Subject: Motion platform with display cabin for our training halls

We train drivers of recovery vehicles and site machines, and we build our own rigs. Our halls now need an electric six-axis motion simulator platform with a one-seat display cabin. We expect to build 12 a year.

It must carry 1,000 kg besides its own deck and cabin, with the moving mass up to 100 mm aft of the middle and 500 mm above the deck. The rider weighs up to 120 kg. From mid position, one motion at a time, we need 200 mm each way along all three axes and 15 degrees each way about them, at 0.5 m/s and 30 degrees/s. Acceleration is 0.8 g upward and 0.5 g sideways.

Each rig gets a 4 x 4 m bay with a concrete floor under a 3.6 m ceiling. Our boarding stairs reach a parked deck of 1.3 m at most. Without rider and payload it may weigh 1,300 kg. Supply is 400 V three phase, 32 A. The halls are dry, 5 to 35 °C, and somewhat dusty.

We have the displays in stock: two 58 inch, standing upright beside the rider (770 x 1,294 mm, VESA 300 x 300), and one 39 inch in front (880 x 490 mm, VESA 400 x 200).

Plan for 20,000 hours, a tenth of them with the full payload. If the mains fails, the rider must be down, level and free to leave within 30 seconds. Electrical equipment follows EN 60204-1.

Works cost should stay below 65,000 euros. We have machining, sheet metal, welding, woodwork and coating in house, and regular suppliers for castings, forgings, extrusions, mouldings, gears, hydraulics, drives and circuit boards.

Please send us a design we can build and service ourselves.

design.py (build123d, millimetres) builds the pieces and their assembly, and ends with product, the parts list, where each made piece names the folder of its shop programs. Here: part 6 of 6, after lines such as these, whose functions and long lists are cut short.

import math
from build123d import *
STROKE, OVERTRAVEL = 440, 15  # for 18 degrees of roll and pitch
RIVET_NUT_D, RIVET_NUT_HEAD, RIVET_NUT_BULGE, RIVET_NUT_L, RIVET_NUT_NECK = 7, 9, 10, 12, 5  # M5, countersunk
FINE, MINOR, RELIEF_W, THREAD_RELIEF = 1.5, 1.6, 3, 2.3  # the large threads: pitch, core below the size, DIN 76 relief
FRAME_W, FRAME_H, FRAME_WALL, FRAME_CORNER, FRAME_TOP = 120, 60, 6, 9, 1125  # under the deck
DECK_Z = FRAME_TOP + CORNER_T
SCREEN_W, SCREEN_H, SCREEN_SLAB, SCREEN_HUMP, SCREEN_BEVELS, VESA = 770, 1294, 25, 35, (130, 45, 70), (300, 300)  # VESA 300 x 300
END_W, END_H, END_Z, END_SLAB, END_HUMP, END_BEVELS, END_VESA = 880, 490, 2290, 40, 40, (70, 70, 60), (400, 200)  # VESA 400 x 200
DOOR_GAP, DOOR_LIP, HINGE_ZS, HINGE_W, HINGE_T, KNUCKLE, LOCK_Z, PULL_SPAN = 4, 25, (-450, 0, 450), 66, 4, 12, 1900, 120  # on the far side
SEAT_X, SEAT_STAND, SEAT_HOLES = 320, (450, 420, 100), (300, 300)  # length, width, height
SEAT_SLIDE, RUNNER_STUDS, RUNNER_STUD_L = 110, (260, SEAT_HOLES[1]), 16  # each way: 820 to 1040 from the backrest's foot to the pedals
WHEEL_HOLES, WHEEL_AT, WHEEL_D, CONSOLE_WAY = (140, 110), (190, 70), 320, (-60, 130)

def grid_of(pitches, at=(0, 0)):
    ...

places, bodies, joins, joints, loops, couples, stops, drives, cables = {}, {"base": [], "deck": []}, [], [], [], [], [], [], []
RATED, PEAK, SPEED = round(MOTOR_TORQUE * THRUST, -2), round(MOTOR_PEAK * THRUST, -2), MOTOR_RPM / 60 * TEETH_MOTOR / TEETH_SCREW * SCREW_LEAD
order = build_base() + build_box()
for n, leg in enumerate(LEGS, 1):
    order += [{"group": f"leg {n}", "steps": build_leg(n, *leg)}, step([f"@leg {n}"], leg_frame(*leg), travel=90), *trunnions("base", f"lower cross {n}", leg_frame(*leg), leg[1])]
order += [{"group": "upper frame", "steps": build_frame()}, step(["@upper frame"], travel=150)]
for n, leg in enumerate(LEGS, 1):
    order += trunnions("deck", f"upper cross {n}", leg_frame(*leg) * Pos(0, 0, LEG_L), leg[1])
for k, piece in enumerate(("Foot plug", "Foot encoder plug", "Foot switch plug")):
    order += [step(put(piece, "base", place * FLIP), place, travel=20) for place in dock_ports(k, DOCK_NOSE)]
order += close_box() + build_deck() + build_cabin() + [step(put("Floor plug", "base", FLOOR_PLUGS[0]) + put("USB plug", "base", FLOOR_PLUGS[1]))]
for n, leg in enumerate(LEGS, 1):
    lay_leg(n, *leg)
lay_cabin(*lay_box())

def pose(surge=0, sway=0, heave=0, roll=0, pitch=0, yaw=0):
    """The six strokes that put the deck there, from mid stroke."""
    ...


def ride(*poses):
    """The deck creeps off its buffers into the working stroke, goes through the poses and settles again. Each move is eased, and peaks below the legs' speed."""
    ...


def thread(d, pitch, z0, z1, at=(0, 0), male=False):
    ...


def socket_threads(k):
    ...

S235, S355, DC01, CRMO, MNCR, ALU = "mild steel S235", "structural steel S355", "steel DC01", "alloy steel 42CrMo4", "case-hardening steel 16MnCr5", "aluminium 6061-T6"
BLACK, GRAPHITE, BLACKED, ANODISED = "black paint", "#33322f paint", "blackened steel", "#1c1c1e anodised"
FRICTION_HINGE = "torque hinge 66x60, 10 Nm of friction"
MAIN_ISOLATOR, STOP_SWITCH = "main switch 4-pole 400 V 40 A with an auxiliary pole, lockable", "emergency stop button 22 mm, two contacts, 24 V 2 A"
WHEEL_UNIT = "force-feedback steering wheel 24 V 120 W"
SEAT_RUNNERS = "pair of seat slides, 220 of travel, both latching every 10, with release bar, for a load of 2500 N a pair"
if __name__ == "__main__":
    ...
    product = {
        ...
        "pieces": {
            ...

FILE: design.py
            "Buffer battery": {"bought": "24 V 20 A buffer module with protected 2.5 Ah battery and fused outputs", "finish": "grey plastic", "material": "PC-ABS V0", "grams": 1700},
            "Battery module": {"bought": "evacuation module 48 V 25 A for a 560 V DC link: isolated 25 W charger from 24 V, fuse, blocking diode and two-pole contactor", "finish": "grey plastic", "material": "PC-ABS V0", "grams": 650},
            "Power supply": {"bought": "power supply 400 V to 24 V 20 A, 480 W, convection cooled", "finish": "aluminium", "material": "aluminium", "grams": 900},
            "Safety relay": {"bought": "configurable two-channel safety relay 24 V with 24 inputs, delayed outputs, a 1 A lock output and safety over EtherCAT", "finish": "yellow plastic", "material": "PC-ABS V0", "grams": 330},
            "Contactor": {"bought": "contactor 3-pole 400 V 38 A, coil 24 V", "finish": "grey plastic", "material": "PC-ABS V0", "grams": 560},
            "Breaker": {"bought": "circuit breaker 3-pole 400 V C 32 A", "finish": "white plastic", "material": "PC-ABS V0", "grams": 360},
            "Control fuse": {"bought": "fuse holder 2-pole 400 V with two 4 A fuses 10x38", "finish": "white plastic", "material": "PC-ABS V0", "grams": 130},
            "Cabin breaker": {"bought": "residual-current circuit breaker 1P+N 230 V B 10 A, 30 mA", "finish": "white plastic", "material": "PC-ABS V0", "grams": 130},
            "Switch board": {"folder": "switch_board", "material": "FR4", "finish": "green"},
            "Standoff": {"bought": "STANDOFF M3x12"},
            "Earth stud": {"bought": "STUD M6x16"},
            "Earth tag": {"bought": "toothed earthing washer with ring terminal, M5", "finish": "zinc steel", "material": "steel", "grams": 0.5},
            "Screw M3x6": {"bought": "ISO7045 M3x6"},
            "Fan": {"bought": "fan 120x38, 24 V 6 W, with finger guard and dust mesh", "finish": "black plastic", "material": "PBT-GF30 V0", "grams": 260},
            "Mains inlet": {"bought": "appliance inlet IEC 60309 400 V 32 A 3P+N+E", "finish": "red plastic", "material": "PA6", "grams": 240},
            "Panel socket": {"bought": "keyed M12 panel socket, M16 thread", "finish": "nickel", "material": "brass", "grams": 35, "threads": [thread(16, FINE, 0, -10, male=True)]},
            "Cable gland": {"bought": "cable gland M16x1.5", "finish": "black plastic", "material": "PA6", "grams": 7, "threads": [thread(16, FINE, 0, -10, male=True)]},
            "Gland nut": {"bought": "gland nut M16x1.5", "finish": "nickel", "material": "brass", "grams": 5, "threads": [thread(16, FINE, 0, 4)]},
            "Gland nut M20": {"bought": "gland nut M20x1.5", "finish": "nickel", "material": "brass", "grams": 6, "threads": [thread(20, FINE, 0, 4)]},
            "Gland nut M25": {"bought": "gland nut M25x1.5", "finish": "nickel", "material": "brass", "grams": 10, "threads": [thread(25, FINE, 0, 4)]},
            "Main switch": {"bought": MAIN_ISOLATOR, "finish": "light grey plastic", "material": "PA6", "grams": 75, "threads": [thread(22, 1, 0, -14, male=True)]},
            "Main switch block": {"bought": MAIN_ISOLATOR, "finish": "grey plastic", "material": "PA6", "grams": 260, "threads": [thread(22, 1, 0, -14)]},
            "Vent": {"bought": "snap-in louvre vent 60", "finish": "black plastic", "material": "PP", "grams": 9},
            "Far deck board": {"folder": "far_deck_board", "material": "plywood", "finish": BLACK},
            "Near deck board": {"folder": "near_deck_board", "material": "plywood", "finish": BLACK},
            "Deck trim": {"folder": "deck_trim", "material": "aluminium 6063-T6", "finish": BLACK},
            "Nose": {"folder": "nose", "material": DC01, "finish": BLACK},
            "Nose lug": {"folder": "nose_lug", "material": S235, "finish": BLACK},
            "Stay": {"folder": "stay", "material": S235, "finish": BLACK},
            "Nose grommet": {"bought": "rubber grommet 44x36", "finish": "black rubber", "material": "rubber EPDM", "grams": 6},
            "Roof grommet": {"bought": "rubber grommet 20x14 for 1.5 sheet", "finish": "black rubber", "material": "rubber EPDM", "grams": 2},
            "Console grommet": {"bought": "rubber grommet 20x14 for 4 sheet", "finish": "black rubber", "material": "rubber EPDM", "grams": 2},
            "Sill": {"folder": "sill", "material": S235, "finish": GRAPHITE},
            "Far sill": {"folder": "far_sill", "material": S235, "finish": GRAPHITE},
            "Front sill": {"folder": "front_sill", "material": S235, "finish": GRAPHITE},
            "Rear sill": {"folder": "rear_sill", "material": S235, "finish": GRAPHITE},
            "Top rail": {"folder": "top_rail", "material": S235, "finish": GRAPHITE},
            "Far top rail": {"folder": "far_top_rail", "material": S235, "finish": GRAPHITE},
            "Front head rail": {"folder": "front_head_rail", "material": S235, "finish": GRAPHITE},
            "Rear head rail": {"folder": "rear_head_rail", "material": S235, "finish": GRAPHITE},
            "End rail": {"folder": "end_rail", "material": S235, "finish": GRAPHITE},
            "Near front post": {"folder": "near_front_post", "material": S235, "finish": GRAPHITE},
            "Far front post": {"folder": "far_front_post", "material": S235, "finish": GRAPHITE},
            "Near rear post": {"folder": "near_rear_post", "material": S235, "finish": GRAPHITE},
            "Hinge post": {"folder": "hinge_post", "material": S235, "finish": GRAPHITE},
            "Jamb": {"folder": "jamb", "material": S235, "finish": GRAPHITE},
            "Mid rail": {"folder": "mid_rail", "material": S235, "finish": GRAPHITE},
            "Centre post": {"folder": "centre_post", "material": S235, "finish": GRAPHITE},
            "Strap": {"folder": "strap", "material": S235, "finish": GRAPHITE},
            "Display backstop": {"folder": "display_backstop", "material": S235, "finish": GRAPHITE},
            "Display clamp": {"folder": "display_clamp", "material": S235, "finish": GRAPHITE},
            "Edge tape": {"bought": "self-adhesive glazing tape 15x4, firm foam, 1540 long", "finish": "black rubber", "material": "foam", "grams": 22},
            "Sill plug": {"bought": "ribbed tube plug 100x60", "finish": "black plastic", "material": "HDPE", "grams": 24},
            "Rail plug": {"bought": "ribbed tube plug 60x60", "finish": "black plastic", "material": "HDPE", "grams": 15},
            "Cream panel": {"folder": "cream_panel", "material": DC01, "finish": "#efe6c4 paint"},
            "Window panel": {"folder": "window_panel", "material": DC01, "finish": BLACK},
            "Rear panel": {"folder": "rear_panel", "material": DC01, "finish": BLACK},
            "Side panel": {"folder": "side_panel", "material": DC01, "finish": BLACK},
            "Roof": {"folder": "roof", "material": DC01, "finish": BLACK},
            "Door": {"folder": "door", "material": DC01, "finish": BLACK},
            "Door liner": {"folder": "door_liner", "material": DC01, "finish": BLACK},
            "Door doubler": {"folder": "door_doubler", "material": S235, "finish": BLACK},
            "Ledge": {"folder": "ledge", "material": DC01, "finish": GRAPHITE},
            "Hanger": {"folder": "hanger", "material": S235, "finish": BLACK},
            "Hinge frame leaf": {"bought": FRICTION_HINGE, "finish": "black paint", "material": "steel", "grams": 70},
            "Hinge door leaf": {"bought": FRICTION_HINGE, "finish": "black paint", "material": "steel", "grams": 65},
            "Door lock": {"bought": "magnetic guard lock 24 V 500 N with a 30 N magnet catch, two safety contacts and inside release", "finish": "red plastic", "material": "PA6-GF30", "grams": 450},
            "Armature": {"bought": "armature for magnetic guard lock", "finish": "zinc steel", "material": "steel", "grams": 335},
            "Door pull": {"bought": "bow handle, centres 120, with M6 brass inserts", "finish": "black plastic", "material": "PA6-GF30", "grams": 62, "threads": [thread(6, 1, 0, 14, (0, y)) for y in (-PULL_SPAN / 2, PULL_SPAN / 2)]},
            "Side display": {"bought": "display 58 inch, 230 V 160 W, VESA 300x300", "finish": "#15110b plastic", "material": "PC-ABS V0", "grams": 26000, "threads": [thread(8, 1.25, 0, -16, p) for p in grid_of(VESA)]},
            "End display": {"bought": "display 39 inch, 230 V 80 W, VESA 400x200", "finish": "#3c3e46 plastic", "material": "PC-ABS V0", "grams": 12000, "threads": [thread(6, 1, 0, -16, p) for p in grid_of(END_VESA)]},
            "Display pad": {"bought": "self-adhesive foam tape 15x4, 2700 long", "finish": "black rubber", "material": "foam", "grams": 22},
            "Display plug": {"bought": "keyed right-angle display plug", "finish": "nickel", "material": "zinc", "grams": 60},
            "Display receiver": {"bought": "plug-on remote control receiver, fed by the display's socket", "finish": "white plastic", "material": "ABS", "grams": 110},
            "Socket strip": {"bought": "socket strip 230 V 10 A with fuse, switch and five plugs", "finish": "black plastic", "material": "PC-ABS V0", "grams": 900},
            "Video hub": {"bought": "video and USB hub 230 V with a fused 24 V 6 A output", "finish": "black plastic", "material": "aluminium", "grams": 1100},
            "Lamp": {"bought": "LED bar lamp 230 V 5 W", "finish": "white plastic", "material": "PC", "grams": 180},
            "Seat stand": {"folder": "seat_stand", "material": S235, "finish": BLACK},
            "Seat runner": {"bought": SEAT_RUNNERS, "finish": BLACK, "material": "steel", "grams": 650, "threads": [thread(8, 1.25, 0, -RUNNER_STUD_L, (side * RUNNER_STUDS[0] / 2, 0), True) for side in (-1, 1)]},
            "Seat slider": {"bought": SEAT_RUNNERS, "finish": BLACK, "material": "steel", "grams": 1700},
            "Console": {"folder": "console", "material": S235, "finish": BLACK},
            "Console rib": {"folder": "console_rib", "material": S235, "finish": BLACK},
            "Stop bracket": {"folder": "stop_bracket", "material": S235, "finish": "yellow paint"},
            "Seat": {"bought": "bucket seat with lap belt, for a load of 2200 N", "finish": "black fabric", "material": "foam", "grams": 14000, "threads": [thread(8, 1.25, 0, 18, p) for p in grid_of(SEAT_HOLES)]},
            "Wheel base": {"bought": WHEEL_UNIT, "finish": "black plastic", "material": "aluminium", "grams": 6500, "threads": [thread(8, 1.25, 0, 18, p) for p in grid_of(WHEEL_HOLES)]},
            "Steering wheel": {"bought": WHEEL_UNIT, "finish": "black rubber", "material": "aluminium", "grams": 1900},
            "Pedals": {"bought": "USB pedal unit", "finish": "dark grey plastic", "material": "aluminium", "grams": 4200},
            "Stop button": {"bought": STOP_SWITCH, "finish": "red plastic", "material": "PA6", "grams": 35, "threads": [thread(22, 1, 0, -15, male=True)]},
            "Stop contact block": {"bought": STOP_SWITCH, "finish": "grey plastic", "material": "PA6", "grams": 50, "threads": [thread(22, 1, 0, -14)]},
            "Terminal box": {"bought": "terminal box with ten terminals and three cable grips, 24 V 2 A", "finish": "grey plastic", "material": "PC-ABS V0", "grams": 80},
            "Floor plug": {"bought": "keyed multi-pole video plug for the operator's desk", "finish": "light grey plastic", "material": "PA6", "grams": 150},
            "USB plug": {"bought": "keyed USB plug in a rugged shell, for the operator's desk", "finish": "light grey plastic", "material": "PA6", "grams": 60},
            "Screw M6x20": {"bought": "ISO4762 M6x20"},
            "Screw M6x30": {"bought": "ISO4762 M6x30"},
            "Screw M6x45": {"bought": "ISO4762 M6x45"},
            "Screw M10x16": {"bought": "ISO4762 M10x16"},
            "Button screw M6x12": {"bought": "ISO7380 M6x12", "finish": "zinc steel"},
            "Button screw M6x16": {"bought": "ISO7380 M6x16", "finish": "zinc steel"},
            "Button screw M6x35": {"bought": "ISO7380 M6x35", "finish": "zinc steel"},
            "Button screw M8x16": {"bought": "ISO7380 M8x16", "finish": "zinc steel"},
            "Button screw M8x25": {"bought": "ISO7380 M8x25", "finish": "zinc steel"},
            "Wide washer M5": {"bought": "wide washer 30x5.3x1.5", "finish": "zinc steel", "material": "steel", "grams": 8},
            "Wide washer M6": {"bought": "wide washer ISO 7093 for M6", "finish": "zinc steel", "material": "steel", "grams": 3},
            "Wide washer M8": {"bought": "wide washer ISO 7093 for M8", "finish": "zinc steel", "material": "steel", "grams": 6},
            "Foot socket": {"bought": "keyed M23 servo panel socket, 6 poles, 630 V 30 A, M25 thread, with cable grip", "finish": BLACK, "material": "zinc", "grams": 120, "threads": socket_threads(0)},
            "Foot encoder socket": {"bought": "keyed M17 signal panel socket, 12 poles, screened, M20 thread, with cable grip", "finish": BLACK, "material": "zinc", "grams": 65, "threads": socket_threads(1)},
            "Foot switch socket": {"bought": "keyed M12 sensor panel socket, 4 poles, 24 V 4 A, M16 thread, with cable grip", "finish": BLACK, "material": "zinc", "grams": 35, "threads": socket_threads(2)},
            "Foot plug": {"bought": "keyed M23 servo plug with pins, 6 poles, 630 V 30 A, with cable grip", "finish": BLACK, "material": "zinc", "grams": 110, "threads": [thread(23, 1, 10, 0)]},
            "Foot encoder plug": {"bought": "keyed M17 signal plug with pins, 12 poles, screened, with cable grip", "finish": BLACK, "material": "zinc", "grams": 60, "threads": [thread(17, 1, 10, 0)]},
            "Foot switch plug": {"bought": "keyed M12 sensor plug with pins, 4 poles, 24 V 4 A, with cable grip", "finish": BLACK, "material": "zinc", "grams": 25, "threads": [thread(12, 1, 10, 0)]},
            "Cable entry": {"bought": "split cable entry frame with grommets and strain relief for cables 16, 10 and 6", "finish": "black plastic", "material": "PA6", "grams": 25},
            "Edge guard": {"bought": "rubber edge strip for 6 sheet, 320 long", "finish": "black rubber", "material": "rubber EPDM", "grams": 12},
            "Rivet nut": {"bought": "blind rivet nut M5, countersunk, knurled, for a grip of 1.5 to 4", "finish": "zinc steel", "material": "steel", "grams": 2, "threads": [thread(5, 0.8, -RIVET_NUT_NECK, -RIVET_NUT_L)], "set": True},
            "Lead clip": {"bought": "lined cable clip DIN 3016, 12 x 15", "finish": "zinc steel", "material": "steel", "grams": 9},
            "Cable clip": {"bought": "lined cable clip DIN 3016, 32 x 15", "finish": "zinc steel", "material": "steel", "grams": 22},
            "Earth clip": {"bought": "lined cable clip DIN 3016, 5 x 15", "finish": "zinc steel", "material": "steel", "grams": 5},
            "Deck screw": {"bought": "ISO10642 M6x25"},
            "Tapping screw": {"bought": "TAPPING 4.8x13", "finish": "blackened steel"},
            "Button screw M5x8": {"bought": "ISO7380 M5x8", "finish": "blackened steel"},
            "Button screw M5x12": {"bought": "ISO7380 M5x12", "finish": "blackened steel"},
            "Button screw M5x16": {"bought": "ISO7380 M5x16", "finish": "blackened steel"},
            "Button screw M5x20": {"bought": "ISO7380 M5x20", "finish": "blackened steel"},
            "Button screw M5x30": {"bought": "ISO7380 M5x30", "finish": "blackened steel"},
            "Button screw M5x35": {"bought": "ISO7380 M5x35", "finish": "blackened steel"},
            "Washer M8": {"bought": "ISO7089 M8"},
            "Nut M5": {"bought": "ISO7040 M5"},
            "Nut M6": {"bought": "ISO7040 M6"},
            "Nut M8": {"bought": "ISO7040 M8"},
            "Nut M10": {"bought": "ISO7040 M10"},
            "Yoke screw": {"bought": "ISO4762 M10x25"},
            "Screw M5x25": {"bought": "ISO4762 M5x25"},
            "Screw M6x16": {"bought": "ISO4762 M6x16"},
            "Screw M6x35": {"bought": "ISO4762 M6x35"},
            "Screw M6x40": {"bought": "ISO4762 M6x40"},
            "Screw M8x30": {"bought": "ISO4762 M8x30"},
            "Screw M8x35": {"bought": "ISO4762 M8x35"},
            "Screw M8x45": {"bought": "ISO4762 M8x45"},
            "Screw M8x60": {"bought": "ISO4762 M8x60"},
            "Screw M8x90": {"bought": "ISO4762 M8x90"},
            "Screw M12x35": {"bought": "ISO4762 M12x35"},
            "Screw M16x50": {"bought": "ISO4762 M16x50"},
            "Key screw": {"bought": "ISO10642 M5x20"},
            "Button screw M5x10": {"bought": "ISO7380 M5x10", "finish": "blackened steel"},
            "Short tapping screw": {"bought": "TAPPING 4.8x9.5", "finish": "blackened steel"},
            "Case dowel": {"bought": "ISO2338 6x20"},
            "Foot dowel": {"bought": "ISO2338 10x55"},
            "Head dowel": {"bought": "ISO2338 10x16"},
        },

        "bodies": bodies, "joins": joins, "joints": joints, "loops": loops, "couples": couples, "stops": stops, "drives": drives, "cables": cables, "order": order,
        "show": ride(pose(), pose(pitch=18), pose(roll=-18), pose(yaw=18), pose(surge=-200), pose(sway=200), pose(heave=190)),
        "tools": [{"on": "Long joist-1", "at": [0, 0, DECK_Z], "payload_kg": 1000}],  # with deck and cabin, a moving load of 1590 kg
        "mounted": ["Stem foot-1", "Beam foot-1", "Beam foot-2", *(f"Anchor-{k}" for k in range(1, 7))], "stands": False,
        "carries": [{"on": ["Seat-1"], "newtons": 2200}],
        "spec": {
            "grams": 1040000,
            "volts": 400, "watts": 20000,
            "loads": [{"on": "Long joist-1", "newtons": 17700, "way": [0, 0, -1], "at": [0, 0, FRAME_TOP]}],  # the whole payload at 0.8 g
            "work": [  # the worst leg, with the moving mass 100 aft and 500 above the deck
                {"drive": "leg 1", "by": "motor", "out": "leg 1", "travel": STROKE, "newtons": 5400, "rated": RATED},  # for good: held at the end of any one motion
                {"drive": "leg 6", "by": "motor", "out": "leg 6", "travel": STROKE, "newtons": 15000, "rated": PEAK},  # briefly: 0.5 g of sway, 9700 N and the drive's own inertia
                {"drive": "leg 6", "by": "motor", "out": "leg 6", "travel": STROKE, "newtons": 20000, "rated": PEAK},  # briefly: 0.8 g of heave, 6900 N and the drive's own inertia
            ],
        },
    }
